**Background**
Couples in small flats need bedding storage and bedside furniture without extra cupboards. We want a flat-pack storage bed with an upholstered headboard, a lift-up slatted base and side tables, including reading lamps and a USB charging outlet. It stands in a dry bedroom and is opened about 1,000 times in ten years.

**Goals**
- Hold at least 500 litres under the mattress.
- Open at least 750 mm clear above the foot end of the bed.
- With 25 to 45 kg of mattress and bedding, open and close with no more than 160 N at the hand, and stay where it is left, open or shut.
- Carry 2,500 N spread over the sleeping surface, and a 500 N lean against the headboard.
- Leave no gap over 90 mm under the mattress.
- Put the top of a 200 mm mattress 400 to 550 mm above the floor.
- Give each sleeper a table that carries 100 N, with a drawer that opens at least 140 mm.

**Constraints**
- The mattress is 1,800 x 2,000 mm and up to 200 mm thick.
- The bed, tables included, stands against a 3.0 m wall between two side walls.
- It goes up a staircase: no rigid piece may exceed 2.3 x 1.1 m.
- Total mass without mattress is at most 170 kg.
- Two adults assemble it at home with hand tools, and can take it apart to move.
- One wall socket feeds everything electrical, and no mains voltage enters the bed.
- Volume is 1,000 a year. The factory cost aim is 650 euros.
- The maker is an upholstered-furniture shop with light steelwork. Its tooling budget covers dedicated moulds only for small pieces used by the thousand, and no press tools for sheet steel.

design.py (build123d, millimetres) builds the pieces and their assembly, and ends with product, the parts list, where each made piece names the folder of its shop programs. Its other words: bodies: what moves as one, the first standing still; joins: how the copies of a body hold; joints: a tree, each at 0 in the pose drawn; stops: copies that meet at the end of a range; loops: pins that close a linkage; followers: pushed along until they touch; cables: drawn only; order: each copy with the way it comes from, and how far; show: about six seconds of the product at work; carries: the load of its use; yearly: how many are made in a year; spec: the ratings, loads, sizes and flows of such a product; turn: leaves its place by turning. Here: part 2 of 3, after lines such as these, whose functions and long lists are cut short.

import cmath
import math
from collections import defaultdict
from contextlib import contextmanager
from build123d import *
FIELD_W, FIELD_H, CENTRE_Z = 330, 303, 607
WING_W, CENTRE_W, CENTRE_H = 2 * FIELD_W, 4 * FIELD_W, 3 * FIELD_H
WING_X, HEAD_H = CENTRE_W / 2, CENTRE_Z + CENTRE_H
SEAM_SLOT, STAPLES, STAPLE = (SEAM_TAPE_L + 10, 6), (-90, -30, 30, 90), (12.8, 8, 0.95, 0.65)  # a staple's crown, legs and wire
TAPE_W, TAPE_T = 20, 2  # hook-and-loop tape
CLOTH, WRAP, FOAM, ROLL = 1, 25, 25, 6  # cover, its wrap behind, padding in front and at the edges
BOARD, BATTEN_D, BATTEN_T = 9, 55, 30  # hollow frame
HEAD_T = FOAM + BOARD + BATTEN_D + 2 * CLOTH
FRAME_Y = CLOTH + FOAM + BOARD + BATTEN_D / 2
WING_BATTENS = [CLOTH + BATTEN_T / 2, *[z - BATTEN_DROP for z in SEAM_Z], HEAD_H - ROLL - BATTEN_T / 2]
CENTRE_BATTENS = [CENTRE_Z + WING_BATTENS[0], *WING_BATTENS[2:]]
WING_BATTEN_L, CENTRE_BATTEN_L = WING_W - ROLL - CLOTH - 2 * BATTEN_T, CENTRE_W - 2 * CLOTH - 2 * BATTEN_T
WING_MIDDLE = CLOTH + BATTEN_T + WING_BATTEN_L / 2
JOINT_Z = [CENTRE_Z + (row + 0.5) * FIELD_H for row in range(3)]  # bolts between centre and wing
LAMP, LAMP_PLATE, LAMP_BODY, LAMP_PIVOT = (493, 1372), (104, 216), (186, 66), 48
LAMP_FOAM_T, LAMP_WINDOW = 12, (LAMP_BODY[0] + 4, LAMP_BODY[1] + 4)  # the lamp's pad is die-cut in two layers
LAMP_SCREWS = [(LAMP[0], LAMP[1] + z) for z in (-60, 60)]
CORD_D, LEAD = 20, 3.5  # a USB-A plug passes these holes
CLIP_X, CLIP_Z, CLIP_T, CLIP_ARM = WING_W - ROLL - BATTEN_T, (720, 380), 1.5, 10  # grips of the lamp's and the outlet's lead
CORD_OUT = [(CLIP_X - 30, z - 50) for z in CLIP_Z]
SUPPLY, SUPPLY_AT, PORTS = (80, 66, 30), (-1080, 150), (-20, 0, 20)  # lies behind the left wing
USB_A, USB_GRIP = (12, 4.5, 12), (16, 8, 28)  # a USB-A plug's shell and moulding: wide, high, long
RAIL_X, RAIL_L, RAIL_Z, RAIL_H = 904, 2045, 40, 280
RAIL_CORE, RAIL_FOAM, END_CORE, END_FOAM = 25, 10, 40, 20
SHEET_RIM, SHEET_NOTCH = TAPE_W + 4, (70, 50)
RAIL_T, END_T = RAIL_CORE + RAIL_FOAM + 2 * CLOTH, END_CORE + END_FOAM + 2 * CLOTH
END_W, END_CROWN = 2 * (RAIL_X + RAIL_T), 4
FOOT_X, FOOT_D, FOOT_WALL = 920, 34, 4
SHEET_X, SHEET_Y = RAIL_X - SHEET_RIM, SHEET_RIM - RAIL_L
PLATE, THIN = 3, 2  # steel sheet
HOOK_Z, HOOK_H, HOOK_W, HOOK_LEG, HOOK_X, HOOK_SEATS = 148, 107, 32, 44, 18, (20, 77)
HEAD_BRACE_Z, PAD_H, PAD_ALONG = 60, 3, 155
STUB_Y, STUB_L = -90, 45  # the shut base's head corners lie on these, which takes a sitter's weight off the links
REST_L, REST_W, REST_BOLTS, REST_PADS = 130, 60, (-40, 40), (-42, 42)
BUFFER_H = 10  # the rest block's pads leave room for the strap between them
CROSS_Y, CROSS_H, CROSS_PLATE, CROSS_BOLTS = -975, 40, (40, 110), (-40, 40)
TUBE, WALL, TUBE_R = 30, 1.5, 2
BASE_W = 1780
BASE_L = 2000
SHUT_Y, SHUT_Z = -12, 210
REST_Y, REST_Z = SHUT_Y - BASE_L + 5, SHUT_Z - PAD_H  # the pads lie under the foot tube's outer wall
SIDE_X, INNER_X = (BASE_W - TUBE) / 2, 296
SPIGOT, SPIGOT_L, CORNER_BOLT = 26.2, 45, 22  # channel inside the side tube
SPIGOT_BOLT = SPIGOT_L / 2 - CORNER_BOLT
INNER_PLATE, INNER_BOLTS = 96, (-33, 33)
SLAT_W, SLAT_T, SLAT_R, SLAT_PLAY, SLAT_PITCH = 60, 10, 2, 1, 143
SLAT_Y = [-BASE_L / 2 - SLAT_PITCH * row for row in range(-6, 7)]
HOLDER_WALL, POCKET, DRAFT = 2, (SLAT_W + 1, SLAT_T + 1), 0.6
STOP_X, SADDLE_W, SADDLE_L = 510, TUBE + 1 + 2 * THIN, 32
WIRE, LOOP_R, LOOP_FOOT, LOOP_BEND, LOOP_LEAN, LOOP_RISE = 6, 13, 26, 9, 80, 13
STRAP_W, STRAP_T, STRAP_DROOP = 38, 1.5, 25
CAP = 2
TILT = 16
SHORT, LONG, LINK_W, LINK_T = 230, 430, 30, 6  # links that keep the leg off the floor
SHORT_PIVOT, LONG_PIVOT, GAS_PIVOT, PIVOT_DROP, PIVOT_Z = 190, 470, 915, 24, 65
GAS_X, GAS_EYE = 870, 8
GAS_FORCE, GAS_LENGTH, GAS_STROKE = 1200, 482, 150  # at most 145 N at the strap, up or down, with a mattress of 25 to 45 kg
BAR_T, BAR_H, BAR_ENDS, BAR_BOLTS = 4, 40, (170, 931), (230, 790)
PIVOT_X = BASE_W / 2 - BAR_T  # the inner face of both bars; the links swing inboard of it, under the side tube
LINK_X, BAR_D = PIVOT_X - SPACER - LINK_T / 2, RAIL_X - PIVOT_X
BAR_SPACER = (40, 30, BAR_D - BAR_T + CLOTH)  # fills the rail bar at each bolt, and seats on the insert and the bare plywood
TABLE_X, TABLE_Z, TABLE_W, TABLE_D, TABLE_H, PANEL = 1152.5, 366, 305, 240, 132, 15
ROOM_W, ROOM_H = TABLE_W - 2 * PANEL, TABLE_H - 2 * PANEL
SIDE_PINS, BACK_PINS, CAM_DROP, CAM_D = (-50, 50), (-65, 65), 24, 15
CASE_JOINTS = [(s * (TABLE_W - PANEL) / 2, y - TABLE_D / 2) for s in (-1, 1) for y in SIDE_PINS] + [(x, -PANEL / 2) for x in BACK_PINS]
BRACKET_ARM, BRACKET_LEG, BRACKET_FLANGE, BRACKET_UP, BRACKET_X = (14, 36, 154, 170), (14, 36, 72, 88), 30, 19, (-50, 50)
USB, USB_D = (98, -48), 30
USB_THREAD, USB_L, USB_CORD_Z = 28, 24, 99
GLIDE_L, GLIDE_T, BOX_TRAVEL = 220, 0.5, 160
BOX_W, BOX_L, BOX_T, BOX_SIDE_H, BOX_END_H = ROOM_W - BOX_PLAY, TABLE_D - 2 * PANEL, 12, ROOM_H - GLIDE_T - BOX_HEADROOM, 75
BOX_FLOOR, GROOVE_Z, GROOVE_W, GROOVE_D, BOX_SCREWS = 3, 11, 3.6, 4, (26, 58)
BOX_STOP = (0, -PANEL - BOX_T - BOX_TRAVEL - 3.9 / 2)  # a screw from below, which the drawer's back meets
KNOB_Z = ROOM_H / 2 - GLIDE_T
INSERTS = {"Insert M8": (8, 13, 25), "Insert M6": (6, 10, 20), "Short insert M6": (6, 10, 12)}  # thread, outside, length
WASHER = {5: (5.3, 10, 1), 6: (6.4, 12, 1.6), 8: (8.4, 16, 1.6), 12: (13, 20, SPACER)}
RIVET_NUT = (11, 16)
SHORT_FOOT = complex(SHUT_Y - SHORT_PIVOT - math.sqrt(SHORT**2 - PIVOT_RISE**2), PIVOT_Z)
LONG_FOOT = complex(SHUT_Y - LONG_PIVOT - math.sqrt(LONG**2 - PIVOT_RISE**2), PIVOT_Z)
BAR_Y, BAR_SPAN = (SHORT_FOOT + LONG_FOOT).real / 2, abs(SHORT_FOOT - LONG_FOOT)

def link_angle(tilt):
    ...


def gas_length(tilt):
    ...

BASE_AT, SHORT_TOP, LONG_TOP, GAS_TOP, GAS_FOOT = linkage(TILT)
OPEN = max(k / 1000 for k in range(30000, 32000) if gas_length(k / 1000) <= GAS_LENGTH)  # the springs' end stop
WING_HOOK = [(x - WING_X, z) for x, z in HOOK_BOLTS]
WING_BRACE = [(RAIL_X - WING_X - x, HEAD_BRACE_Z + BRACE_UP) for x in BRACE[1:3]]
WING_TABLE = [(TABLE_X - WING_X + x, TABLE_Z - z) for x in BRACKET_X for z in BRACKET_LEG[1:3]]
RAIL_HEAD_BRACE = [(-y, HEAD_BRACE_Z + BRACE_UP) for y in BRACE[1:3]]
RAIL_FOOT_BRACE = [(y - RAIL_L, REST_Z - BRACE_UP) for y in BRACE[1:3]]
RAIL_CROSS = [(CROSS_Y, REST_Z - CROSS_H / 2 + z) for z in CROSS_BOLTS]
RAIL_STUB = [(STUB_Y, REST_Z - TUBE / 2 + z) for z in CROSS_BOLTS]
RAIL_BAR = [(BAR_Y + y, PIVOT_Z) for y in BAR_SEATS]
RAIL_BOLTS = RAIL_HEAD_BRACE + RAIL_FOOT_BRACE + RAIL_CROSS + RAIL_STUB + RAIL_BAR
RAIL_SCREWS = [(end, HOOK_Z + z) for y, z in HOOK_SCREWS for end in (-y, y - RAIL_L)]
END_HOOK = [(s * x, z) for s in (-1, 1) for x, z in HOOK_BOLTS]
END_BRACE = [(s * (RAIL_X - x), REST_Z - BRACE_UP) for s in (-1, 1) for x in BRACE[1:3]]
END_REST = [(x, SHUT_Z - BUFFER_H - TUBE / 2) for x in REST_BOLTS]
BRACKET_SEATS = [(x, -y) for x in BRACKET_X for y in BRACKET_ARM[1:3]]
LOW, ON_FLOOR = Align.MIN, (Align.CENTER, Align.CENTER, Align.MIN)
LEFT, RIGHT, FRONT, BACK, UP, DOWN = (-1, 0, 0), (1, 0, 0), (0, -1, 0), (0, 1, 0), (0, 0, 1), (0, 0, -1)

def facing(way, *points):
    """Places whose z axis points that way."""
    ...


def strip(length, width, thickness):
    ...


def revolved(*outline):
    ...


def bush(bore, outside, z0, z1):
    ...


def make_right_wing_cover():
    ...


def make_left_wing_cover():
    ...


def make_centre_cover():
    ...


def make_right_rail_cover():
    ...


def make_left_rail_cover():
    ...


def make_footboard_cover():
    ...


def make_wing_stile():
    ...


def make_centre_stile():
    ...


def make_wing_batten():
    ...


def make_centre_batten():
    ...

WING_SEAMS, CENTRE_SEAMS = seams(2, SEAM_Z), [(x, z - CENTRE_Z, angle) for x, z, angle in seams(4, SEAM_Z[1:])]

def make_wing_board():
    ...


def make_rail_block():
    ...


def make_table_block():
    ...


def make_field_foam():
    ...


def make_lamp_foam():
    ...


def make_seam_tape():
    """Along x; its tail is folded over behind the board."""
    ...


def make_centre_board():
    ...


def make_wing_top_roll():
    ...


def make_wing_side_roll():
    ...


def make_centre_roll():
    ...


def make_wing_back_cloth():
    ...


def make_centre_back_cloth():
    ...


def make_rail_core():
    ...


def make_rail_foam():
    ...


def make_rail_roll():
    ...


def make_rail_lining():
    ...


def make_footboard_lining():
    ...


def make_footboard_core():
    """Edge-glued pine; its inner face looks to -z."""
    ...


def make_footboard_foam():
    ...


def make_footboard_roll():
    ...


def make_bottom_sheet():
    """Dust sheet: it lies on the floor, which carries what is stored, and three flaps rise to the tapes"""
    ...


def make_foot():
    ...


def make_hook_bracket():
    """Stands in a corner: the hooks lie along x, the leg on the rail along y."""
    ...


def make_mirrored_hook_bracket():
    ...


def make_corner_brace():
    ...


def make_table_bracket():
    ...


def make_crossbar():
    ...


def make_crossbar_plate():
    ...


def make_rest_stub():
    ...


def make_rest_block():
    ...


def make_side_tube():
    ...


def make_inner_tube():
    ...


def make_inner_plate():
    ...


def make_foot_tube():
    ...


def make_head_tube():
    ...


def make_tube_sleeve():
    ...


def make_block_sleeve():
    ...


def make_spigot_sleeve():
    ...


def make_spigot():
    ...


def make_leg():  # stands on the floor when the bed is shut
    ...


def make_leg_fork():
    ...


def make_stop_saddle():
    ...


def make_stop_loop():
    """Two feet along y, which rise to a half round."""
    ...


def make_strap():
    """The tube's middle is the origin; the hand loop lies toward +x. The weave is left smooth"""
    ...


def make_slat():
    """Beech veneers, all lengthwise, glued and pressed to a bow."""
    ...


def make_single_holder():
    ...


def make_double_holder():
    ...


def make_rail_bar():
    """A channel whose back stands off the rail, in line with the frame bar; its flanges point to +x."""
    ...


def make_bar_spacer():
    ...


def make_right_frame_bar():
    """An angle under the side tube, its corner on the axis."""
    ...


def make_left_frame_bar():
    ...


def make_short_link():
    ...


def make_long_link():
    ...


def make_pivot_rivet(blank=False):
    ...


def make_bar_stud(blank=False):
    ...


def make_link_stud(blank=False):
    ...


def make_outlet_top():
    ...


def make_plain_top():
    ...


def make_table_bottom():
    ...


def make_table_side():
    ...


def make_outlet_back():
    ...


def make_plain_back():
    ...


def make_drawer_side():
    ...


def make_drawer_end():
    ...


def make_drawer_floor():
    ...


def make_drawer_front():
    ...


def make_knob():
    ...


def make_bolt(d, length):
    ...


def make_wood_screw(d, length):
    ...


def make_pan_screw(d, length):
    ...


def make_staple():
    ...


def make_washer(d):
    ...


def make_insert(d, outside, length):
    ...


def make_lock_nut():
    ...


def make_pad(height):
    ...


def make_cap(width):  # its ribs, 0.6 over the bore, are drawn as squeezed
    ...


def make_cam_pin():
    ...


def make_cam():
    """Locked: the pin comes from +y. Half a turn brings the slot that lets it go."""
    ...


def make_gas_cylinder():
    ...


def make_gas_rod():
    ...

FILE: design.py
def make_lamp_housing():
    with BuildPart() as part:
        with BuildSketch():
            RectangleRounded(*LAMP_PLATE, 6)
        extrude(amount=2)
        with BuildSketch():
            SlotOverall(*LAMP_BODY, rotation=90)
        extrude(amount=-CLOTH - FOAM)
        with BuildSketch(Plane.XY.offset(2)):
            SlotOverall(LAMP_BODY[0] - 6, LAMP_BODY[1] - 6, rotation=90)
        extrude(amount=-19, mode=Mode.SUBTRACT)
        with Locations(*[(0, z - LAMP[1], -CLOTH - FOAM) for _, z in LAMP_SCREWS]):
            Hole(4 / 2, 8)
        with Locations((0, LAMP_PIVOT, -17)):
            Hole(6 / 2, 7)
    return part.part

def make_lamp_knuckle():
    """Swivels in the housing about z, and carries the head's pivot."""
    with BuildPart() as part:
        Cylinder(6, 8, rotation=(0, 90, 0))
        Cylinder(2.5, 24, rotation=(0, 90, 0))
        with Locations((0, 0, -19)):
            Box(8, 12, 19, align=ON_FLOOR)
            Cylinder(3, 14)
    return part.part


def make_lamp_head():
    """Hangs from its pivot along -z; the lens is at the lower end."""
    with BuildPart() as part:
        add(revolved((0, -127), (12, -127), (12, -130), (15, -130), (15, 9), (14, 10), (0, 10)))
        Box(8, 30, 20, mode=Mode.SUBTRACT)
        Cylinder(2.5, 24, rotation=(0, 90, 0), mode=Mode.SUBTRACT)
    return part.part


def make_usb_outlet():
    with BuildPart() as part:
        add(revolved((0, -USB_L), (USB_THREAD / 2, -USB_L), (USB_THREAD / 2, 0), (18, 0), (18, 1.5), (17, 2.5), (0, 2.5)))
        with BuildSketch(Plane.XY.offset(2.5)), GridLocations(0, 10, 1, 2):
            Rectangle(12.5, 5.1)  # USB-A sockets
        extrude(amount=-10, mode=Mode.SUBTRACT)
    return part.part


def make_cord_clip():
    with BuildPart() as part:
        with BuildSketch(Plane.XZ):
            with Locations((-5, 0)):
                Rectangle(CLIP_ARM + 5, CLIP_T, align=LOW)
            with Locations((CLIP_ARM, CLIP_T + LEAD / 2)):
                Circle(CLIP_T + LEAD / 2)
                Circle(LEAD / 2, mode=Mode.SUBTRACT)
        extrude(amount=5, both=True)
        Hole(4.2 / 2)
    return part.part


def make_usb_plug():
    """Its shell points along z from 0"""
    with BuildPart() as part:
        Box(*USB_A, align=ON_FLOOR)
        Box(*USB_GRIP, align=(Align.CENTER, Align.CENTER, Align.MAX))
    return part.part


def usb_ports():
    return [Location(Plane((0, y, SUPPLY[2] / 2), BACK, RIGHT)) for y in PORTS]


def make_power_supply():
    with BuildPart() as part:
        Box(*SUPPLY, align=(LOW, Align.CENTER, LOW))
        fillet(part.edges().filter_by(Axis.X), 5)
        with Locations(*usb_ports()):
            Box(USB_A[0], USB_A[1] - 0.04, USB_A[2], align=ON_FLOOR, mode=Mode.SUBTRACT)  # its springs grip the shell
        with Locations(*facing(RIGHT, *[(SUPPLY[0], s * 19 / 2, SUPPLY[2] / 2) for s in (-1, 1)])):
            Cylinder(4 / 2, 19, align=ON_FLOOR)  # mains pins, EN 50075
    return part.part


def make_back_tape(width, height):
    """Four lengths round the edge of a back cloth"""
    with BuildPart() as part:
        with BuildSketch(), Locations((width / 2, height / 2)):
            Rectangle(width - 2 * ROLL, height - 2 * ROLL)
            Rectangle(width - 2 * (ROLL + TAPE_W), height - 2 * (ROLL + TAPE_W), mode=Mode.SUBTRACT)
        extrude(amount=TAPE_T / 2, both=True)
    return part.part


# ---------------------------------------------------------------- where each copy goes, in the order of assembly
PLACES, BODIES, JOINS, STEPS = defaultdict(list), defaultdict(list, bed=[]), [], [[]]
SIDES = {-1: "left", 1: "right"}
STAND = Rot(X=90)  # stands a slab up, its +z face toward the foot
BASE = Pos(0, BASE_AT.real, BASE_AT.imag) * Rot(X=-TILT)


def copies(name, places, body="bed"):
    first = len(PLACES[name]) + 1
    PLACES[name] += places
    names = [f"{name}-{first + k}" for k in range(len(places))]
    BODIES[body] += names
    return names


def put(name, places, way=None, travel=60, body="bed", join=None, **more):
    """One step. The copies come from that way, or along their own z; join: (kind, the copies they are joined to)."""
    names = copies(name, places, body)
    STEPS[-1].append({"put": list(names), "from": way or tuple(places[0].z_axis.direction), "travel": travel, **more})
    if join:
        JOINS.extend([a, b, join[0]] for a in names for b in join[1])
    return names


@contextmanager
def group(name, way, travel=80, **more):
    """What is put inside is built aside, and then comes from that way."""
    STEPS.append([])
    yield
    steps = STEPS.pop()
    STEPS[-1] += [{"group": name, "steps": steps}, {"put": ["@" + name], "from": way, "travel": travel, **more}]


def lifted(places, z):
    return [place * Pos(0, 0, z) for place in places]


def bolt(d, length, seats, above=PLATE, body="bed", nut=None, **nut_way):
    """Washers and bolts on a plate that stands above the seats; nut: how far below the seats."""
    put(f"Washer M{d}", lifted(seats, above), travel=80, body=body)
    put(f"Bolt M{d}x{length}", lifted(seats, above + WASHER[d][2]), travel=80, body=body)
    if nut:
        put("Lock nut M8", [seat * Rot(X=180) * Rot(Z=30) for seat in lifted(seats, -nut)], travel=20, body=body, **nut_way)


def inserts(d, seats):
    put(f"Insert M{d}", lifted(seats, -CLOTH), travel=30)


def on_wing(s, spots):
    return facing(FRONT, *[(s * (WING_X + x), 0, z) for x, z in spots])


def on_rail(s, spots):
    return facing((-s, 0, 0), *[(s * RAIL_X, y, z) for y, z in spots])


def on_footboard(spots):
    return facing(BACK, *[(x, -RAIL_L, z) for x, z in spots])


def handed(s, x, y, z=0):
    """On the right as drawn; on the left turned half round."""
    return Pos(s * x, y, z) * Rot(Z=90 - 90 * s)


def wooden_frame(kind, middle, length, heights):
    battens = put(f"{kind} batten", [Pos(middle, FRAME_Y, z) for z in heights])
    for s in SIDES:
        battens += put(f"{kind} stile", [Pos(middle, 0, 0) * handed(-s, -(length + BATTEN_T) / 2, FRAME_Y)], (s, 0, 0), join=("glue", battens[:len(heights)]))
        put("Screw 5x70", facing((s, 0, 0), *[(middle + s * (length / 2 + BATTEN_T), FRAME_Y, z) for z in heights]), travel=75)
    return battens


def fields(columns):
    """Places of the foam pads in three rows, about these x."""
    return [Pos(x, CLOTH + FOAM / 2, z) * STAND for x in columns for z in JOINT_Z]


def fit_cover(name, place, tapes, stiles, s=1):
    """As it is laid on, row by row, its tapes are tucked through the board's slots; from behind they are pulled tight and stapled."""
    tails = [place * Pos(s * x, 2 * CLOTH + FOAM + BOARD, z) * STAND * Rot(Z=angle) for x, z, angle in tapes]
    with group(name.lower(), FRONT, 120):
        skin = put(name, [place])
        put("Seam tape", tails, BACK, 100, join=("sew", skin))
    put("Staple", [tail * Pos(x, (SEAM_SLOT[1] + WRAP) / 2) * Rot(X=180) for tail in tails for x in STAPLES], travel=20)
    JOINS.extend([*skin, stile, "glue"] for stile in stiles)
    return skin


def fit_centre():
    corner, columns = Pos(-WING_X, 0, CENTRE_Z), [(k + 0.5) * FIELD_W for k in range(-2, 2)]
    with group("centre panel", UP):
        frame = wooden_frame("Centre", 0, CENTRE_BATTEN_L, CENTRE_BATTENS)
        board = put("Centre board", [corner * Pos(0, CLOTH + FOAM + BOARD / 2) * STAND], join=("glue", frame))
        put("Field foam", fields(columns), join=("glue", board))
        put("Centre roll", [Pos(CLOTH - WING_X, HEAD_T / 2, HEAD_H - ROLL)], join=("glue", [frame[-3]]))
        return fit_cover("Centre cover", corner, CENTRE_SEAMS, frame[-2:])


def fit_clip(s, z):
    clip = [Location(Plane((s * (WING_X + CLIP_X), FRAME_Y, z), BACK, (-s, 0, 0)))]
    put("Cord clip", clip, travel=20)
    put("Screw 3.9x22", lifted(clip, CLIP_T), travel=30)

def fit_wing(s):
    side, columns = SIDES[s], [s * (WING_X + (k + 0.5) * FIELD_W) for k in range(2)]
    joint = facing((-s, 0, 0), *[(s * WING_X, FRAME_Y, z) for z in JOINT_Z])
    with group(f"{side} wing", (s, 0, 0)):
        frame = wooden_frame("Wing", s * (WING_X + WING_MIDDLE), WING_BATTEN_L, WING_BATTENS)
        inserts(8, joint)
        board = put("Wing board", [handed(s, WING_X, CLOTH + FOAM + BOARD / 2) * STAND], FRONT, join=("glue", frame))
        for name in "Rail block", "Table block":
            put(name, [handed(s, WING_X, CLOTH + FOAM / 2) * STAND], FRONT, join=("glue", board))
        *plain, top = fields(columns)
        put("Field foam", plain, join=("glue", board))
        below = board
        for layer in range(2):
            middle = top * Pos(0, 0, (layer + 0.5) * LAMP_FOAM_T - FOAM / 2)
            below = put("Lamp foam", [middle * Rot(Y=90 - 90 * s) * Pos(0, 0, -LAMP_FOAM_T / 2)], FRONT, join=("glue", below))
        inserts(8, on_wing(s, WING_HOOK))
        inserts(6, on_wing(s, WING_BRACE + WING_TABLE))
        put("Wing top roll", [handed(s, WING_X + CLOTH, HEAD_T / 2, HEAD_H - ROLL)], join=("glue", [frame[-3]]))
        put("Wing side roll", [Location(Plane((s * (WING_X + WING_W - ROLL), HEAD_T / 2, CLOTH), UP, (s, 0, 0)))], join=("glue", [frame[-1 - (s < 0)]]))
        skin = fit_cover(f"{side.title()} wing cover", Pos(s * WING_X, 0), WING_SEAMS, frame[-2:], s)
        lamp = Pos(s * (WING_X + LAMP[0]), 0, LAMP[1])
        put("Lamp housing", [lamp * STAND])
        STEPS[-1][-1]["put"] += copies("Lamp knuckle", [lamp * Pos(0, -2, LAMP_PIVOT) * STAND], f"{side} knuckle")
        STEPS[-1][-1]["put"] += copies("Lamp head", [lamp * Pos(0, -2, LAMP_PIVOT)], f"{side} lamp")
        put("Screw M4x16", [seat * Rot(X=180) for seat in lifted(on_wing(s, LAMP_SCREWS), -CLOTH - FOAM - BOARD)], travel=20)
        fit_clip(s, CLIP_Z[0])
    bolt(8, 50, joint, CLOTH + BATTEN_T)
    return skin


def fit_back_cloth(kind, place, skin):
    """It peels off again, for the bolts and the leads."""
    with group(f"back of {skin[0].lower()}", BACK):
        cloth = put(f"{kind} back cloth", [Pos(0, HEAD_T + TAPE_T + CLOTH / 2) * place * STAND], BACK)
        tape = put(f"{kind} tape", [Pos(0, HEAD_T + TAPE_T / 2) * place * STAND], FRONT, join=("sew", cloth))
    JOINS.append([*tape, *skin, "glue"])

def fit_rail(s):
    side, along = SIDES[s], Rot(Z=90) * STAND
    with group(f"{side} rail", FRONT):
        core = put("Rail core", [Pos(s * (RAIL_X + CLOTH + RAIL_CORE / 2), 0) * along])
        inserts(6, on_rail(s, RAIL_BOLTS))
        put("Rail foam", [Pos(s * (RAIL_X + CLOTH + RAIL_CORE + RAIL_FOAM / 2), 0) * along], (s, 0, 0), join=("glue", core))
        put("Rail roll", [Pos(s * (RAIL_X + RAIL_T / 2), 0) * along], UP, join=("glue", core))
        skin = put(f"{side.title()} rail cover", [Pos(s * RAIL_X, 0)], (s, 0, 0), join=("glue", core))
        put("Rail lining", [Pos(s * (RAIL_X + CLOTH / 2), 0) * along], (-s, 0, 0), join=("glue", core))
        put("Hook bracket" if s > 0 else "Mirrored hook bracket", [Pos(s * RAIL_X, 0, HOOK_Z) * Rot(Z=180)], (-s, 0, 0))
        put("Hook bracket" if s < 0 else "Mirrored hook bracket", [Pos(s * RAIL_X, -RAIL_L, HOOK_Z)], (-s, 0, 0))
        put("Screw 4x25", lifted(on_rail(s, RAIL_SCREWS), PLATE), travel=30)
    bolt(8, 25, on_wing(s, WING_HOOK))
    return skin


def fit_footboard():
    core_y = -RAIL_L - CLOTH - END_CORE / 2
    feet = facing(DOWN, (-FOOT_X, core_y, RAIL_Z), (FOOT_X, core_y, RAIL_Z))
    with group("footboard", FRONT):
        core = put("Footboard core", [Pos(0, core_y) * STAND])
        inserts(8, on_footboard(END_HOOK + END_REST))
        inserts(6, on_footboard(END_BRACE))
        put("Footboard foam", [Pos(0, core_y - (END_CORE + END_FOAM) / 2) * STAND], join=("glue", core))
        put("Footboard roll", [Pos(CLOTH - END_W / 2, -RAIL_L - END_T / 2, RAIL_Z + RAIL_H - ROLL)], join=("glue", core))
        skin = put("Footboard cover", [Pos(0, -RAIL_L)], FRONT, 80, join=("glue", core))
        put("Footboard lining", [Pos(0, -RAIL_L - CLOTH / 2) * STAND], BACK, join=("glue", core))
        put("Foot", [Pos(x, core_y) for x in (-FOOT_X, FOOT_X)], DOWN)
        put("Screw 5x50", lifted(feet, FOOT_WALL), travel=90)
    bolt(8, 25, on_footboard(END_HOOK))
    return skin


def fit_bottom_sheet(skins):
    """Slid in along the floor; its rims are pressed up from outside."""
    z, inset = RAIL_Z - TAPE_T / 2, SHEET_RIM / 2
    with group("bottom sheet", DOWN, RAIL_Z + 10):
        sheet = put("Bottom sheet", [Pos()])
        tapes = put("Rail tape", [Pos(s * (RAIL_X + inset), SHEET_Y / 2, z) * Rot(Z=90) for s in SIDES], join=("sew", sheet))
        tapes += put("Footboard tape", [Pos(0, -RAIL_L - inset, z)], join=("sew", sheet))
    JOINS.extend([tape, skin, "glue"] for tape, skin in zip(tapes, skins))


def pads(rest, *spots, name="Pad", z=REST_Z):
    """The shut base lies on these."""
    return put(name, [Pos(x, y, z) * Rot(X=180) for x, y in spots], UP, join=("glue", rest))


def fit_braces():
    for s in SIDES:
        put("Corner brace", [Location(Plane((s * RAIL_X, 0, HEAD_BRACE_Z), LEFT if s > 0 else FRONT, UP))], (-s, -1, 0))
        brace = put("Corner brace", [Location(Plane((s * RAIL_X, -RAIL_L, REST_Z), LEFT if s > 0 else BACK, DOWN))], (-s, 1, 0))
        pads(brace, (s * SIDE_X, PAD_ALONG - RAIL_L), (s * (RAIL_X - PAD_ALONG), REST_Y))
        bolt(6, 20, on_wing(s, WING_BRACE))
        bolt(6, 20, on_rail(s, RAIL_HEAD_BRACE + RAIL_FOOT_BRACE))
    bolt(6, 20, on_footboard(END_BRACE))
    z = REST_Z - CROSS_H / 2
    with group("crossbar", UP, 180):
        bar = put("Crossbar", [Pos(0, CROSS_Y, z) * Rot(Z=90)])
        for s in SIDES:  # MIG fillets
            put("Crossbar plate", [Location(Plane((s * (RAIL_X - PLATE), CROSS_Y, z), UP, (s, 0, 0)))], join=("weld", bar))
    for s in SIDES:
        for seat in on_rail(s, RAIL_CROSS):
            bolt(6, 20, [seat])
    pads(bar, *[(s * x, CROSS_Y) for s in SIDES for x in (INNER_X, SIDE_X)])
    for s, side in SIDES.items():
        root = Location(Plane((s * (RAIL_X - PLATE), STUB_Y, REST_Z - TUBE / 2), UP, (s, 0, 0)))
        with group(f"{side} head rest", (-s, 0, 0)):
            stub = put("Rest stub", [root * Pos(0, 0, -STUB_L / 2) * STAND])
            put("Crossbar plate", [root], join=("weld", stub))  # MIG fillets
            put("Tube cap", [root * Pos(0, 0, -STUB_L) * Rot(X=180)], travel=20, join=("press", stub))
        for seat in on_rail(s, RAIL_STUB):
            bolt(6, 20, [seat])
        pads(stub, (s * SIDE_X, STUB_Y))
    z = END_REST[0][1]
    block = put("Rest block", [Pos(0, REST_W / 2 - RAIL_L, z) * Rot(Z=90)], BACK)
    for s in SIDES:
        put("Block cap", [Location(Plane((s * REST_L / 2, REST_W / 2 - RAIL_L, z), BACK, (s, 0, 0)))], travel=20, join=("press", block))
    put("Block sleeve", lifted(on_footboard(END_REST), REST_W), travel=70)
    bolt(8, 80, on_footboard(END_REST), REST_W)
    return pads(block, *[(x, REST_Y) for x in REST_PADS], name="Buffer", z=z + TUBE / 2)


def at(x, point):
    return x, point.real, point.imag


def aimed(x, start, end):
    """A place at start whose x axis points to end."""
    return Location(Plane(at(x, start), at(0, end - start), RIGHT))


def fit_linkage(s):
    side, out, inward = SIDES[s], (s, 0, 0), (-s, 0, 0)
    with group(f"{side} linkage", inward, path=[(-s * 80, 0, 0), (0, 50, 0), (0, 0, 300)]):
        low = facing(inward, *[at(s * PIVOT_X, foot) for foot in (SHORT_FOOT, LONG_FOOT)])
        high = facing(inward, *[at(s * PIVOT_X, top) for top in (SHORT_TOP, LONG_TOP)])
        rail_bar = put("Rail bar", [handed(s, PIVOT_X, BAR_Y, PIVOT_Z)])
        put("Pivot washer", low)
        put("Short link", [aimed(s * LINK_X, SHORT_FOOT, SHORT_TOP)], inward, body=f"{side} short link")
        long_link = put("Long link", [aimed(s * LINK_X, LONG_FOOT, LONG_TOP)], inward, body=f"{side} long link")
        put("Pivot rivet", low, join=("stake", rail_bar))
        put("Link stud", facing(inward, at(s * (LINK_X - LINK_T / 2), GAS_FOOT)), body=f"{side} long link", join=("stake", long_link))
        put("Pivot washer", high, out, body="base")
        frame_bar = put(f"{side.title()} frame bar", [BASE * Pos(s * BASE_W / 2, 0)], out, body="base")
        put("Pivot rivet", high, body="base", join=("stake", frame_bar))
        put("Bar stud", facing(inward, at(s * PIVOT_X, GAS_TOP)), body="base", join=("stake", frame_bar))
        put("Bar spacer", [Pos(s * (PIVOT_X + BAR_T + BAR_SPACER[2] / 2), y, z) * Rot(Z=90) * STAND for y, z in RAIL_BAR], out)
    bolt(6, 40, on_rail(s, RAIL_BAR), BAR_D)


def on_base(way, *points):
    return [BASE * place for place in facing(way, *points)]


def base_way(way):
    return tuple(Vector(way).rotate(Axis.X, -TILT))


def fit_end_tube(name, y, s):
    """An end tube with its spigots and rivet nuts; s is the way along y to the middle of the frame."""
    face, inward = y + s * TUBE / 2, (0, s, 0)
    with group(name.lower(), base_way((0, -s, 0))):
        tube = put(name, [BASE * Pos(0, y, TUBE / 2) * Rot(Z=90 * s)], body="base")
        places = [BASE * Pos(x, face + s * SPIGOT_L / 2, (TUBE + SPIGOT) / 2) * Rot(Z=90 + 90 * s) * Rot(Y=180) for x in (-SIDE_X, SIDE_X)]
        for place in places:  # MIG, inside the channel
            spigot = put("Spigot", [place], base_way(inward), body="base", join=("weld", tube))
            put("Spigot sleeve", [place * facing(RIGHT, (SPIGOT / 2 - THIN, SPIGOT_BOLT, SPIGOT / 2))[0]], base_way(DOWN), 30, "base", ("weld", spigot))
        seats = on_base(inward, *[(side * INNER_X + x, face, TUBE / 2) for side in SIDES for x in INNER_BOLTS])
        put("Rivet nut", seats, travel=20, body="base", join=("crimp", tube))
        for side in SIDES:
            put("Tube cap", [BASE * Location(Plane((side * BASE_W / 2, y, TUBE / 2), UP, (side, 0, 0)))], travel=20, body="base", join=("press", tube))
    return seats


def fit_base():
    middle, top = -BASE_L / 2, base_way(UP)
    with group("base", top, 200):
        head_seats = fit_end_tube("Head tube", -TUBE / 2, -1)
        tubes = put("Side tube", [BASE * Pos(s * SIDE_X, middle, TUBE / 2) for s in SIDES], base_way(FRONT), body="base")
        for s, side in SIDES.items():
            with group(f"{side} inner tube", top):
                tubes += put("Inner tube", [BASE * Pos(s * INNER_X, middle, TUBE / 2)], body="base")
                for end in SIDES:  # MIG fillets
                    place = Plane((s * INNER_X, middle + end * (BASE_L / 2 - TUBE - PLATE), TUBE / 2), RIGHT, (0, end, 0))
                    put("Inner plate", [BASE * Location(place)], body="base", join=("weld", tubes[-1:]))
        foot_seats = fit_end_tube("Foot tube", TUBE / 2 - BASE_L, 1)
        bolt(8, 25, head_seats, body="base")
        bolt(8, 25, foot_seats, body="base")
        stops = on_base(FRONT, *[(s * STOP_X, -TUBE, TUBE / 2) for s in SIDES])
        put("Tube sleeve", stops, body="base")
        for s, side in SIDES.items():
            corners, under_nut = on_base((s, 0, 0), *[(s * BASE_W / 2, y, TUBE / 2) for y in (-TUBE - CORNER_BOLT, TUBE + CORNER_BOLT - BASE_L)]), TUBE + WASHER[8][2]
            put("Washer M8", lifted(corners, -under_nut), (-s, 0, 0), 20, "base")
            bolt(8, 45, corners, 0, "base", under_nut)
            with group(f"{side} stop", top):
                saddle = put("Stop saddle", [BASE * Pos(s * STOP_X, -TUBE / 2, TUBE + THIN) * Rot(Z=90) * Rot(Y=180)], body="base")
                put("Stop loop", [BASE * Pos(s * STOP_X, -LOOP_FOOT, TUBE + THIN + WIRE / 2)], body="base", join=("weld", saddle))
        bolt(8, 50, stops, (SADDLE_W - TUBE) / 2, "base", (SADDLE_W + TUBE) / 2)
        with group("leg", base_way(DOWN)):
            post = BASE * Pos(0, -TUBE / 2, 0)
            leg = put("Leg", [post * Pos(0, 0, (CAP - SHUT_Z - THIN) / 2) * STAND], body="base")
            fork = put("Leg fork", [post * Pos(0, 0, -THIN) * Rot(Z=90)], body="base", join=("weld", leg))
            put("Rivet nut", [post], travel=20, body="base", join=("crimp", fork))
            put("Tube cap", [post * Pos(0, 0, CAP - SHUT_Z) * Rot(X=180)], travel=20, body="base", join=("press", leg))
        put("Tube sleeve", lifted([post], TUBE), body="base")
        bolt(8, 50, [post], TUBE, "base")
        hang = Plane((BASE * Pos(0, TUBE / 2 - BASE_L, TUBE / 2)).position, Vector(FRONT).rotate(Axis.X, STRAP_DROOP), LEFT)
        put("Strap", [Location(hang)], body="strap", in_place="threaded")  # then sewn shut at its neck; the stitches are left out
    for s in SIDES:
        seats = on_base(UP, *[(s * SIDE_X, -y, TUBE) for y in BAR_BOLTS])
        put("Tube sleeve", seats, body="base")
        bolt(8, 50, seats, 0, "base", TUBE + BAR_T, path=[base_way((0, 0, -20)), (-s * 80, 0, 0)])
    return tubes


def fit_gas_spring(s):  # hooked on at its full length, with the base propped wide open
    side, inward = SIDES[s], (-s, 0, 0)
    put("Gas cylinder", [Location(Plane(at(s * GAS_X, GAS_TOP), RIGHT, at(0, GAS_FOOT - GAS_TOP)))], inward, 30, f"{side} cylinder")
    STEPS[-1][-1]["put"] += copies("Gas rod", [Location(Plane(at(s * GAS_X, GAS_FOOT), RIGHT, at(0, GAS_TOP - GAS_FOOT)))], f"{side} rod")
    for eye, body in (GAS_TOP, "base"), (GAS_FOOT, f"{side} long link"):
        seat = facing(inward, at(s * (GAS_X - GAS_EYE / 2 - 0.3), eye))
        put("Washer M5", seat, travel=10, body=body)
        put("Screw M5x10", lifted(seat, WASHER[5][2]), travel=15, body=body)


def fit_slat_row(row, tubes):
    deck = BASE * Pos(0, SLAT_Y[row], TUBE)
    with group(f"slat row {row + 1}", base_way(UP), 30):
        put("Slat", [deck * Pos(0, 0, HOLDER_WALL + SLAT_T / 2)], body="base")
        for k, s in enumerate(SIDES):
            put("Double holder", [deck * Pos(s * INNER_X, 0)], (s, 0, 0), body="base", join=("snap", [tubes[2 + k]]))
            put("Slat", [deck * Pos(2 * s * INNER_X, 0, HOLDER_WALL + SLAT_T / 2)], (s, 0, 0), body="base")
            put("Single holder", [deck * handed(s, SIDE_X, 0)], (s, 0, 0), body="base", join=("snap", [tubes[k]]))


def fit_table(s):
    side, kind, table = SIDES[s], "Outlet" if s < 0 else "Plain", Pos(s * TABLE_X, 0, TABLE_Z)

    def under(spots, z=0):
        return [table * seat for seat in facing(DOWN, *[(x, y, z) for x, y in spots])]
    with group(f"{side} table", FRONT):
        bottom = put("Table bottom", [table * Pos(0, 0, PANEL / 2)])
        put("Short insert M6", under(BRACKET_SEATS), travel=20)
        put("Glide", [table * Pos(e * (BOX_W - BOX_T) / 2, -PANEL - GLIDE_L / 2 - 2, PANEL + GLIDE_T / 2) * Rot(Z=90) for e in SIDES], join=("glue", bottom))
        walls = [table * Pos(e * (TABLE_W - PANEL) / 2, -TABLE_D / 2, PANEL) * Rot(Z=-90 * e) * STAND for e in SIDES]
        walls.append(table * Pos(0, -PANEL / 2, PANEL) * STAND)
        put("Table side", walls[:2], UP)
        put(f"{kind} back", walls[2:], UP)
        put("Screw 4x35", under(CASE_JOINTS), travel=40)
        with group(f"{side} table top", UP, 40):
            put(f"{kind} top", [table * Pos(0, 0, TABLE_H - PANEL / 2)])
            put("Cam pin", under(CASE_JOINTS, TABLE_H - PANEL), travel=15)
            if s < 0:
                put("USB outlet", [table * Pos(*USB, TABLE_H)])
                put("USB ring nut", under([USB], TABLE_H - PANEL), travel=15)
        for wall, pins in zip(walls, (SIDE_PINS, SIDE_PINS, BACK_PINS)):
            for cam in [wall * Pos(x, ROOM_H - CAM_DROP, PANEL / 2) for x in pins]:
                put("Cam", [cam], travel=20, turn={"at": cam.position, "axis": cam.z_axis.direction, "angle": 180})
        put("Table bracket", [table * Location(Plane((x - BRACKET_UP, 0, 0), FRONT, RIGHT)) for x in BRACKET_X], DOWN)
        bolt(6, 16, under(BRACKET_SEATS))
    bolt(6, 20, on_wing(s, WING_TABLE))

def fit_drawer(s):
    body, ends, box = f"{SIDES[s]} drawer", [], Pos(s * TABLE_X, -TABLE_D / 2, TABLE_Z + PANEL + GLIDE_T)
    with group(body, FRONT, TABLE_D):
        put("Drawer floor", [box * Pos(0, 0, GROOVE_Z + (BOX_FLOOR - GROOVE_W) / 2)], body=body)
        for e in SIDES:
            ends += put("Drawer end", [box * Pos(0, -e * (BOX_L - BOX_T) / 2) * Rot(Z=90 + 90 * e) * STAND], (0, -e, 0), body=body)
        for e in SIDES:
            put("Drawer side", [box * Pos(e * (BOX_W - BOX_T) / 2, 0) * Rot(Z=-90 * e) * STAND], (e, 0, 0), body=body)
            spots = [(e * BOX_W / 2, y * (BOX_L - BOX_T) / 2, z) for y in SIDES for z in BOX_SCREWS]
            put("Screw 3x30", [box * seat for seat in facing((e, 0, 0), *spots)], travel=35, body=body)
        front = box * Pos(0, -(BOX_L + PANEL) / 2, KNOB_Z) * STAND
        put("Drawer front", [front], body=body, join=("glue", ends[1:]))
        put("Screw M4x35", [front * Pos(0, 0, -PANEL / 2 - BOX_T) * Rot(X=180)], travel=40, body=body)
        put("Knob", [front * Pos(0, 0, PANEL / 2)], body=body)
    screw = put("Screw 3.9x22", facing(DOWN, (s * TABLE_X + BOX_STOP[0], BOX_STOP[1], TABLE_Z)), travel=30)
    return {"joint": body, "at": BOX_TRAVEL, "between": ends[:1] + screw}


centre_skin = fit_centre()
wing_skins = {hand: fit_wing(hand) for hand in SIDES}
skins = fit_rail(-1) + fit_rail(1) + fit_footboard()
foot_pads = fit_braces()
for hand in SIDES:
    fit_linkage(hand)
long_tubes = fit_base()
for hand in SIDES:
    fit_gas_spring(hand)
fit_bottom_sheet(skins)
for slat_row in range(len(SLAT_Y)):
    fit_slat_row(slat_row, long_tubes)
for hand in SIDES:
    fit_table(hand)
drawer_stops = [fit_drawer(hand) for hand in SIDES]
fit_clip(-1, CLIP_Z[1])
for hand in SIDES:
    fit_back_cloth("Wing", handed(hand, WING_X, 0), wing_skins[hand])
fit_back_cloth("Centre", Pos(-WING_X, 0, CENTRE_Z), centre_skin)
supply = put("Power supply", [Pos(*SUPPLY_AT)])
put("USB plug", [Pos(*SUPPLY_AT) * port for port in usb_ports()], LEFT, 20, join=("press", supply))
LAMP_X, USB_X = WING_X + LAMP[0], USB[0] - TABLE_X


def placed(name, piece):
    return [place * piece for place in PLACES[name]]


if __name__ == "__main__":
    assembly = Compound(children=[
        *placed("Wing stile", make_wing_stile()),  # Wing stile
        *placed("Centre stile", make_centre_stile()),  # Centre stile
        *placed("Wing batten", make_wing_batten()),  # Wing batten
        *placed("Centre batten", make_centre_batten()),  # Centre batten
        *placed("Footboard core", make_footboard_core()),  # Footboard core
        *placed("Wing board", make_wing_board()),  # Wing board
        *placed("Centre board", make_centre_board()),  # Centre board
        *placed("Rail block", make_rail_block()),  # Rail block
        *placed("Table block", make_table_block()),  # Table block
        *placed("Rail core", make_rail_core()),  # Rail core
        *placed("Drawer side", make_drawer_side()),  # Drawer side
        *placed("Drawer end", make_drawer_end()),  # Drawer end
        *placed("Field foam", make_field_foam()),  # Field foam
        *placed("Lamp foam", make_lamp_foam()),  # Lamp foam
        *placed("Rail foam", make_rail_foam()),  # Rail foam
        *placed("Rail roll", make_rail_roll()),  # Rail roll
        *placed("Footboard foam", make_footboard_foam()),  # Footboard foam
        *placed("Wing top roll", make_wing_top_roll()),  # Wing top roll
        *placed("Wing side roll", make_wing_side_roll()),  # Wing side roll
        *placed("Centre roll", make_centre_roll()),  # Centre roll

        *placed("Footboard roll", make_footboard_roll()),  # Footboard roll
        *placed("Left wing cover", make_left_wing_cover()),  # Left wing cover
        *placed("Right wing cover", make_right_wing_cover()),  # Right wing cover
        *placed("Centre cover", make_centre_cover()),  # Centre cover
        *placed("Left rail cover", make_left_rail_cover()),  # Left rail cover
        *placed("Right rail cover", make_right_rail_cover()),  # Right rail cover
        *placed("Footboard cover", make_footboard_cover()),  # Footboard cover
        *placed("Seam tape", make_seam_tape()),  # Seam tape
        *placed("Strap", make_strap()),  # Strap
        *placed("Wing back cloth", make_wing_back_cloth()),  # Wing back cloth
        *placed("Centre back cloth", make_centre_back_cloth()),  # Centre back cloth
        *placed("Bottom sheet", make_bottom_sheet()),  # Bottom sheet
        *placed("Rail lining", make_rail_lining()),  # Rail lining
        *placed("Footboard lining", make_footboard_lining()),  # Footboard lining
        *placed("Hook bracket", make_hook_bracket()),  # Hook bracket
        *placed("Mirrored hook bracket", make_mirrored_hook_bracket()),  # Mirrored hook bracket
        *placed("Corner brace", make_corner_brace()),  # Corner brace
        *placed("Table bracket", make_table_bracket()),  # Table bracket
        *placed("Crossbar", make_crossbar()),  # Crossbar
        *placed("Crossbar plate", make_crossbar_plate()),  # Crossbar plate
        *placed("Rest stub", make_rest_stub()),  # Rest stub
        *placed("Rest block", make_rest_block()),  # Rest block
        *placed("Side tube", make_side_tube()),  # Side tube
        *placed("Inner tube", make_inner_tube()),  # Inner tube
        *placed("Inner plate", make_inner_plate()),  # Inner plate
        *placed("Head tube", make_head_tube()),  # Head tube
        *placed("Foot tube", make_foot_tube()),  # Foot tube
        *placed("Tube sleeve", make_tube_sleeve()),  # Tube sleeve
        *placed("Block sleeve", make_block_sleeve()),  # Block sleeve
        *placed("Spigot sleeve", make_spigot_sleeve()),  # Spigot sleeve
        *placed("Spigot", make_spigot()),  # Spigot
        *placed("Leg", make_leg()),  # Leg
        *placed("Leg fork", make_leg_fork()),  # Leg fork
        *placed("Stop saddle", make_stop_saddle()),  # Stop saddle
        *placed("Stop loop", make_stop_loop()),  # Stop loop
        *placed("Rail bar", make_rail_bar()),  # Rail bar
        *placed("Bar spacer", make_bar_spacer()),  # Bar spacer
        *placed("Left frame bar", make_left_frame_bar()),  # Left frame bar
        *placed("Right frame bar", make_right_frame_bar()),  # Right frame bar
        *placed("Short link", make_short_link()),  # Short link
        *placed("Long link", make_long_link()),  # Long link
        *placed("Pivot rivet", make_pivot_rivet()),  # Pivot rivet
        *placed("Bar stud", make_bar_stud()),  # Bar stud
        *placed("Link stud", make_link_stud()),  # Link stud
        *placed("Slat", make_slat()),  # Slat
        *placed("Single holder", make_single_holder()),  # Single holder
        *placed("Double holder", make_double_holder()),  # Double holder
        *placed("Foot", make_foot()),  # Foot
        *placed("Outlet top", make_outlet_top()),  # Outlet top
        *placed("Plain top", make_plain_top()),  # Plain top
        *placed("Table bottom", make_table_bottom()),  # Table bottom
        *placed("Table side", make_table_side()),  # Table side
        *placed("Outlet back", make_outlet_back()),  # Outlet back
        *placed("Plain back", make_plain_back()),  # Plain back
        *placed("Drawer front", make_drawer_front()),  # Drawer front
        *placed("Drawer floor", make_drawer_floor()),  # Drawer floor
        *placed("Knob", make_knob()),  # Knob
        *placed("Bolt M8x80", make_bolt(8, 80)),  # Bolt M8x80
        *placed("Bolt M8x50", make_bolt(8, 50)),  # Bolt M8x50
        *placed("Bolt M8x45", make_bolt(8, 45)),  # Bolt M8x45
        *placed("Bolt M8x25", make_bolt(8, 25)),  # Bolt M8x25
        *placed("Bolt M6x40", make_bolt(6, 40)),  # Bolt M6x40
        *placed("Bolt M6x20", make_bolt(6, 20)),  # Bolt M6x20
        *placed("Bolt M6x16", make_bolt(6, 16)),  # Bolt M6x16
        *placed("Washer M8", make_washer(8)),  # Washer M8
        *placed("Washer M6", make_washer(6)),  # Washer M6
        *placed("Washer M5", make_washer(5)),  # Washer M5
        *placed("Pivot washer", make_washer(12)),  # Pivot washer
        *placed("Lock nut M8", make_lock_nut()),  # Lock nut M8
        *placed("Screw 5x70", make_wood_screw(5, 70)),  # Screw 5x70
        *placed("Screw 5x50", make_wood_screw(5, 50)),  # Screw 5x50
        *placed("Screw 4x35", make_wood_screw(4, 35)),  # Screw 4x35
        *placed("Screw 4x25", make_wood_screw(4, 25)),  # Screw 4x25
        *placed("Screw 3x30", make_wood_screw(3, 30)),  # Screw 3x30
        *placed("Screw 3.9x22", make_pan_screw(3.9, 22)),  # Screw 3.9x22
        *placed("Screw M4x16", make_pan_screw(4, 16)),  # Screw M4x16
        *placed("Screw M4x35", make_pan_screw(4, 35)),  # Screw M4x35
        *placed("Screw M5x10", make_pan_screw(5, 10)),  # Screw M5x10
        *placed("Staple", make_staple()),  # Staple
        *placed("Insert M8", make_insert(*INSERTS["Insert M8"])),  # Insert M8
        *placed("Insert M6", make_insert(*INSERTS["Insert M6"])),  # Insert M6
        *placed("Short insert M6", make_insert(*INSERTS["Short insert M6"])),  # Short insert M6
        *placed("Rivet nut", bush(8, RIVET_NUT[0], -RIVET_NUT[1], 0)),  # Rivet nut
        *placed("Pad", make_pad(PAD_H)),  # Pad
        *placed("Buffer", make_pad(BUFFER_H)),  # Buffer
        *placed("Tube cap", make_cap(TUBE)),  # Tube cap
        *placed("Block cap", make_cap(REST_W)),  # Block cap
        *placed("Cam pin", make_cam_pin()),  # Cam pin
        *placed("Cam", make_cam()),  # Cam
        *placed("Gas cylinder", make_gas_cylinder()),  # Gas cylinder
        *placed("Gas rod", make_gas_rod()),  # Gas rod
        *placed("Lamp housing", make_lamp_housing()),  # Lamp housing
        *placed("Lamp knuckle", make_lamp_knuckle()),  # Lamp knuckle
        *placed("Lamp head", make_lamp_head()),  # Lamp head
        *placed("USB outlet", make_usb_outlet()),  # USB outlet
        *placed("USB ring nut", bush(USB_THREAD, 37, 0, 6)),  # USB ring nut
        *placed("Cord clip", make_cord_clip()),  # Cord clip
        *placed("USB plug", make_usb_plug()),  # USB plug
        *placed("Power supply", make_power_supply()),  # Power supply
        *placed("Wing tape", make_back_tape(WING_W, HEAD_H)),  # Wing tape
        *placed("Centre tape", make_back_tape(CENTRE_W, CENTRE_H)),  # Centre tape
        *placed("Rail tape", strip(-SHEET_Y, TAPE_W, TAPE_T)),  # Rail tape
        *placed("Footboard tape", strip(2 * SHEET_X, TAPE_W, TAPE_T)),  # Footboard tape
        *placed("Glide", strip(GLIDE_L, BOX_T, GLIDE_T)),  # Glide
    ])


def made(material, finish, names, **more):
    return {name: {"folder": name.lower().replace(" ", "_"), "material": material, "finish": finish, **more} for name in names.split(", ")}


def thread(male, d, pitch, start, end):
    return {"male": male, "d": d, "pitch": pitch, "from": [0, 0, start], "to": [0, 0, end]}


def hinge(name, on, moves, point, **more):
    return {"name": name, "type": "hinge", "on": on, "moves": moves, "at": point, "axis": RIGHT, **more}


def side_joints(s):
    side, k = SIDES[s], (s + 3) // 2
    lamp = [f"Lamp {part}-{k}" for part in ("housing", "knuckle", "head")]
    pivot = s * LAMP_X, -2, LAMP[1] + LAMP_PIVOT
    return [
        hinge(f"{side} long link", "bed", f"{side} long link", at(s * LINK_X, LONG_FOOT)),
        hinge(f"{side} spring eye", "base", f"{side} cylinder", at(s * GAS_X, GAS_TOP)),
        {"name": f"{side} gas spring", "type": "slide", "on": f"{side} cylinder", "moves": f"{side} rod", "at": at(s * GAS_X, GAS_FOOT),
         "axis": at(0, (GAS_FOOT - GAS_TOP) / gas_length(TILT)), "range": [gas_length(tilt) - gas_length(TILT) for tilt in (0, OPEN)], "holds_by": "load"},
        {"name": f"{side} drawer", "type": "slide", "on": "bed", "moves": f"{side} drawer", "at": (s * TABLE_X, -TABLE_D, TABLE_Z + PANEL),
         "axis": FRONT, "range": [0, BOX_TRAVEL]},
        hinge(f"{side} swivel", "bed", f"{side} knuckle", pivot, axis=FRONT, range=[-160, 160], after={f"{side} lamp": 70}, holds_by=lamp[:2]),
        hinge(f"{side} lamp", f"{side} knuckle", f"{side} lamp", pivot, axis=LEFT, range=[0, 90], holds_by=lamp[1:]),
    ]


def lead(x, clip, port, *start):
    """A two-core lead: from its unit into the wing, through a clip, out at the back and along the floor to its plug."""
    s, (out, z), y = math.copysign(1, x), CORD_OUT[clip], SUPPLY_AT[1] + PORTS[port]
    grip, plug = (s * (WING_X + CLIP_X - CLIP_T - LEAD / 2), FRAME_Y + CLIP_ARM, CLIP_Z[clip]), (SUPPLY_AT[0] - USB_GRIP[2], y, SUPPLY[2] / 2)
    route = [((x, *spot), way) for *spot, way in start] + [(grip, DOWN), ((s * (WING_X + out), HEAD_T + TAPE_T + CLOTH, z), BACK)]
    route += [((s * (WING_X + out), y, z - 50), DOWN), ((s * (WING_X + out), y, 100), DOWN)]
    route += [((along, y + 50, LEAD / 2), LEFT) for along in (-plug[0], plug[0] - 30) if s > 0] + [(plug, RIGHT)]
    return {"d": LEAD, "finish": "black rubber", "through": [["bed", *point] for point in route]}


SHUT, RAISED = (link_angle(tilt) - link_angle(TILT) for tilt in (0, OPEN))
STRAP_ROOM = INNER_X - (INNER_PLATE + STRAP_W) / 2
GAS = {"bought": f"gas spring {GAS_FORCE} N, 22/10, {GAS_LENGTH} long, stroke {GAS_STROKE}, progression 1.3, with 8.1 eyes and damped end stop", "material": "steel"}
READING_LAMP = {"bought": "recessed LED reading lamp 5 V 3 W with friction hinge and swivel, switch and two-core lead", "material": "aluminium", "finish": "aluminium"}
product = {
    "name": "Lift-up storage bed with upholstered headboard and side tables",
    "yearly": 1000,
    "pieces": {
        **made("pine", "pine", "Wing stile, Centre stile, Wing batten, Centre batten, Footboard core"),
        **made("plywood", "plywood", "Wing board, Centre board, Rail block, Table block, Rail core, Drawer side, Drawer end"),
        **made("foam", "foam", "Field foam, Lamp foam, Rail foam, Rail roll, Footboard foam, Wing top roll, Wing side roll, Centre roll, Footboard roll"),
        **made("fabric", "#d8d2c6 fabric", "Left wing cover, Right wing cover, Centre cover, Left rail cover, Right rail cover, Footboard cover, Seam tape"),
        **made("fabric", "#303030 fabric", "Strap"),
        **made("felt", "#ececea felt", "Wing back cloth, Centre back cloth, Bottom sheet"),
        **made("felt", "#d8d2c6 felt", "Rail lining, Footboard lining"),
        **made("structural steel S355", "#3a3a3c paint", "Hook bracket, Mirrored hook bracket, Corner brace, Table bracket, Crossbar, Crossbar plate, Rest stub, Rest block, Side tube, Inner tube, Inner plate, Head tube, "
               "Foot tube, Spigot, Leg, Leg fork, Stop saddle, Rail bar, Left frame bar, Right frame bar, Short link, Long link"),
        **made("mild steel S235", "#3a3a3c paint", "Stop loop, Spigot sleeve"),
        **made("mild steel S235", "zinc steel", "Tube sleeve, Block sleeve, Bar spacer"),
        **made("cold-heading steel C10C", "zinc steel", "Pivot rivet, Bar stud, Link stud", set=True),
        **made("beech", "beech", "Slat"),
        **made("PP", "black plastic", "Single holder, Double holder, Foot"),
        **made("MDF", "white paint", "Outlet top, Plain top, Table bottom, Table side, Outlet back, Plain back, Drawer front, Drawer floor"),
        **made("aluminium 6061-T6", "aluminium", "Knob", threads=[thread(False, 4, 0.7, 0, 10)]),
        # Bolts and machine screws are bought with a thread-locking patch
        **{f"Bolt {size}": {"bought": f"ISO7380 {size}"} for size in ("M8x80", "M8x50", "M8x45", "M8x25", "M6x40", "M6x20", "M6x16")},
        **{f"Washer {size}": {"bought": f"ISO7089 {size}"} for size in ("M8", "M6", "M5")},
        **{f"Screw {size}": {"bought": f"WOOD {size}"} for size in ("5x70", "5x50", "4x35", "4x25", "3x30")},
        **{f"Screw {size}": {"bought": f"ISO7045 {size}"} for size in ("M4x16", "M4x35", "M5x10")},
        **{name: {"bought": f"screw-in threaded insert for wood M{d} x {length}", "material": "steel", "finish": "zinc steel",
                  "threads": [thread(True, outside, -2.5, 0, -length), thread(False, d, {6: 1, 8: 1.25}[d], 0, -length)]}
           for name, (d, outside, length) in INSERTS.items()},
        "Screw 3.9x22": {"bought": "TAPPING 3.9x22"},
        "Staple": {"bought": f"upholstery staple type 80, {STAPLE[0]} x {STAPLE[1]}", "material": "steel", "finish": "zinc steel"},
        "Pivot washer": {"bought": "small-series washer 13 x 20 x 2", "material": "steel", "finish": "zinc steel"},
        "Lock nut M8": {"bought": "ISO7040 M8"},
        "Pad": {"bought": f"FOOT 20x{PAD_H}"},
        "Buffer": {"bought": f"FOOT 20x{BUFFER_H}"},
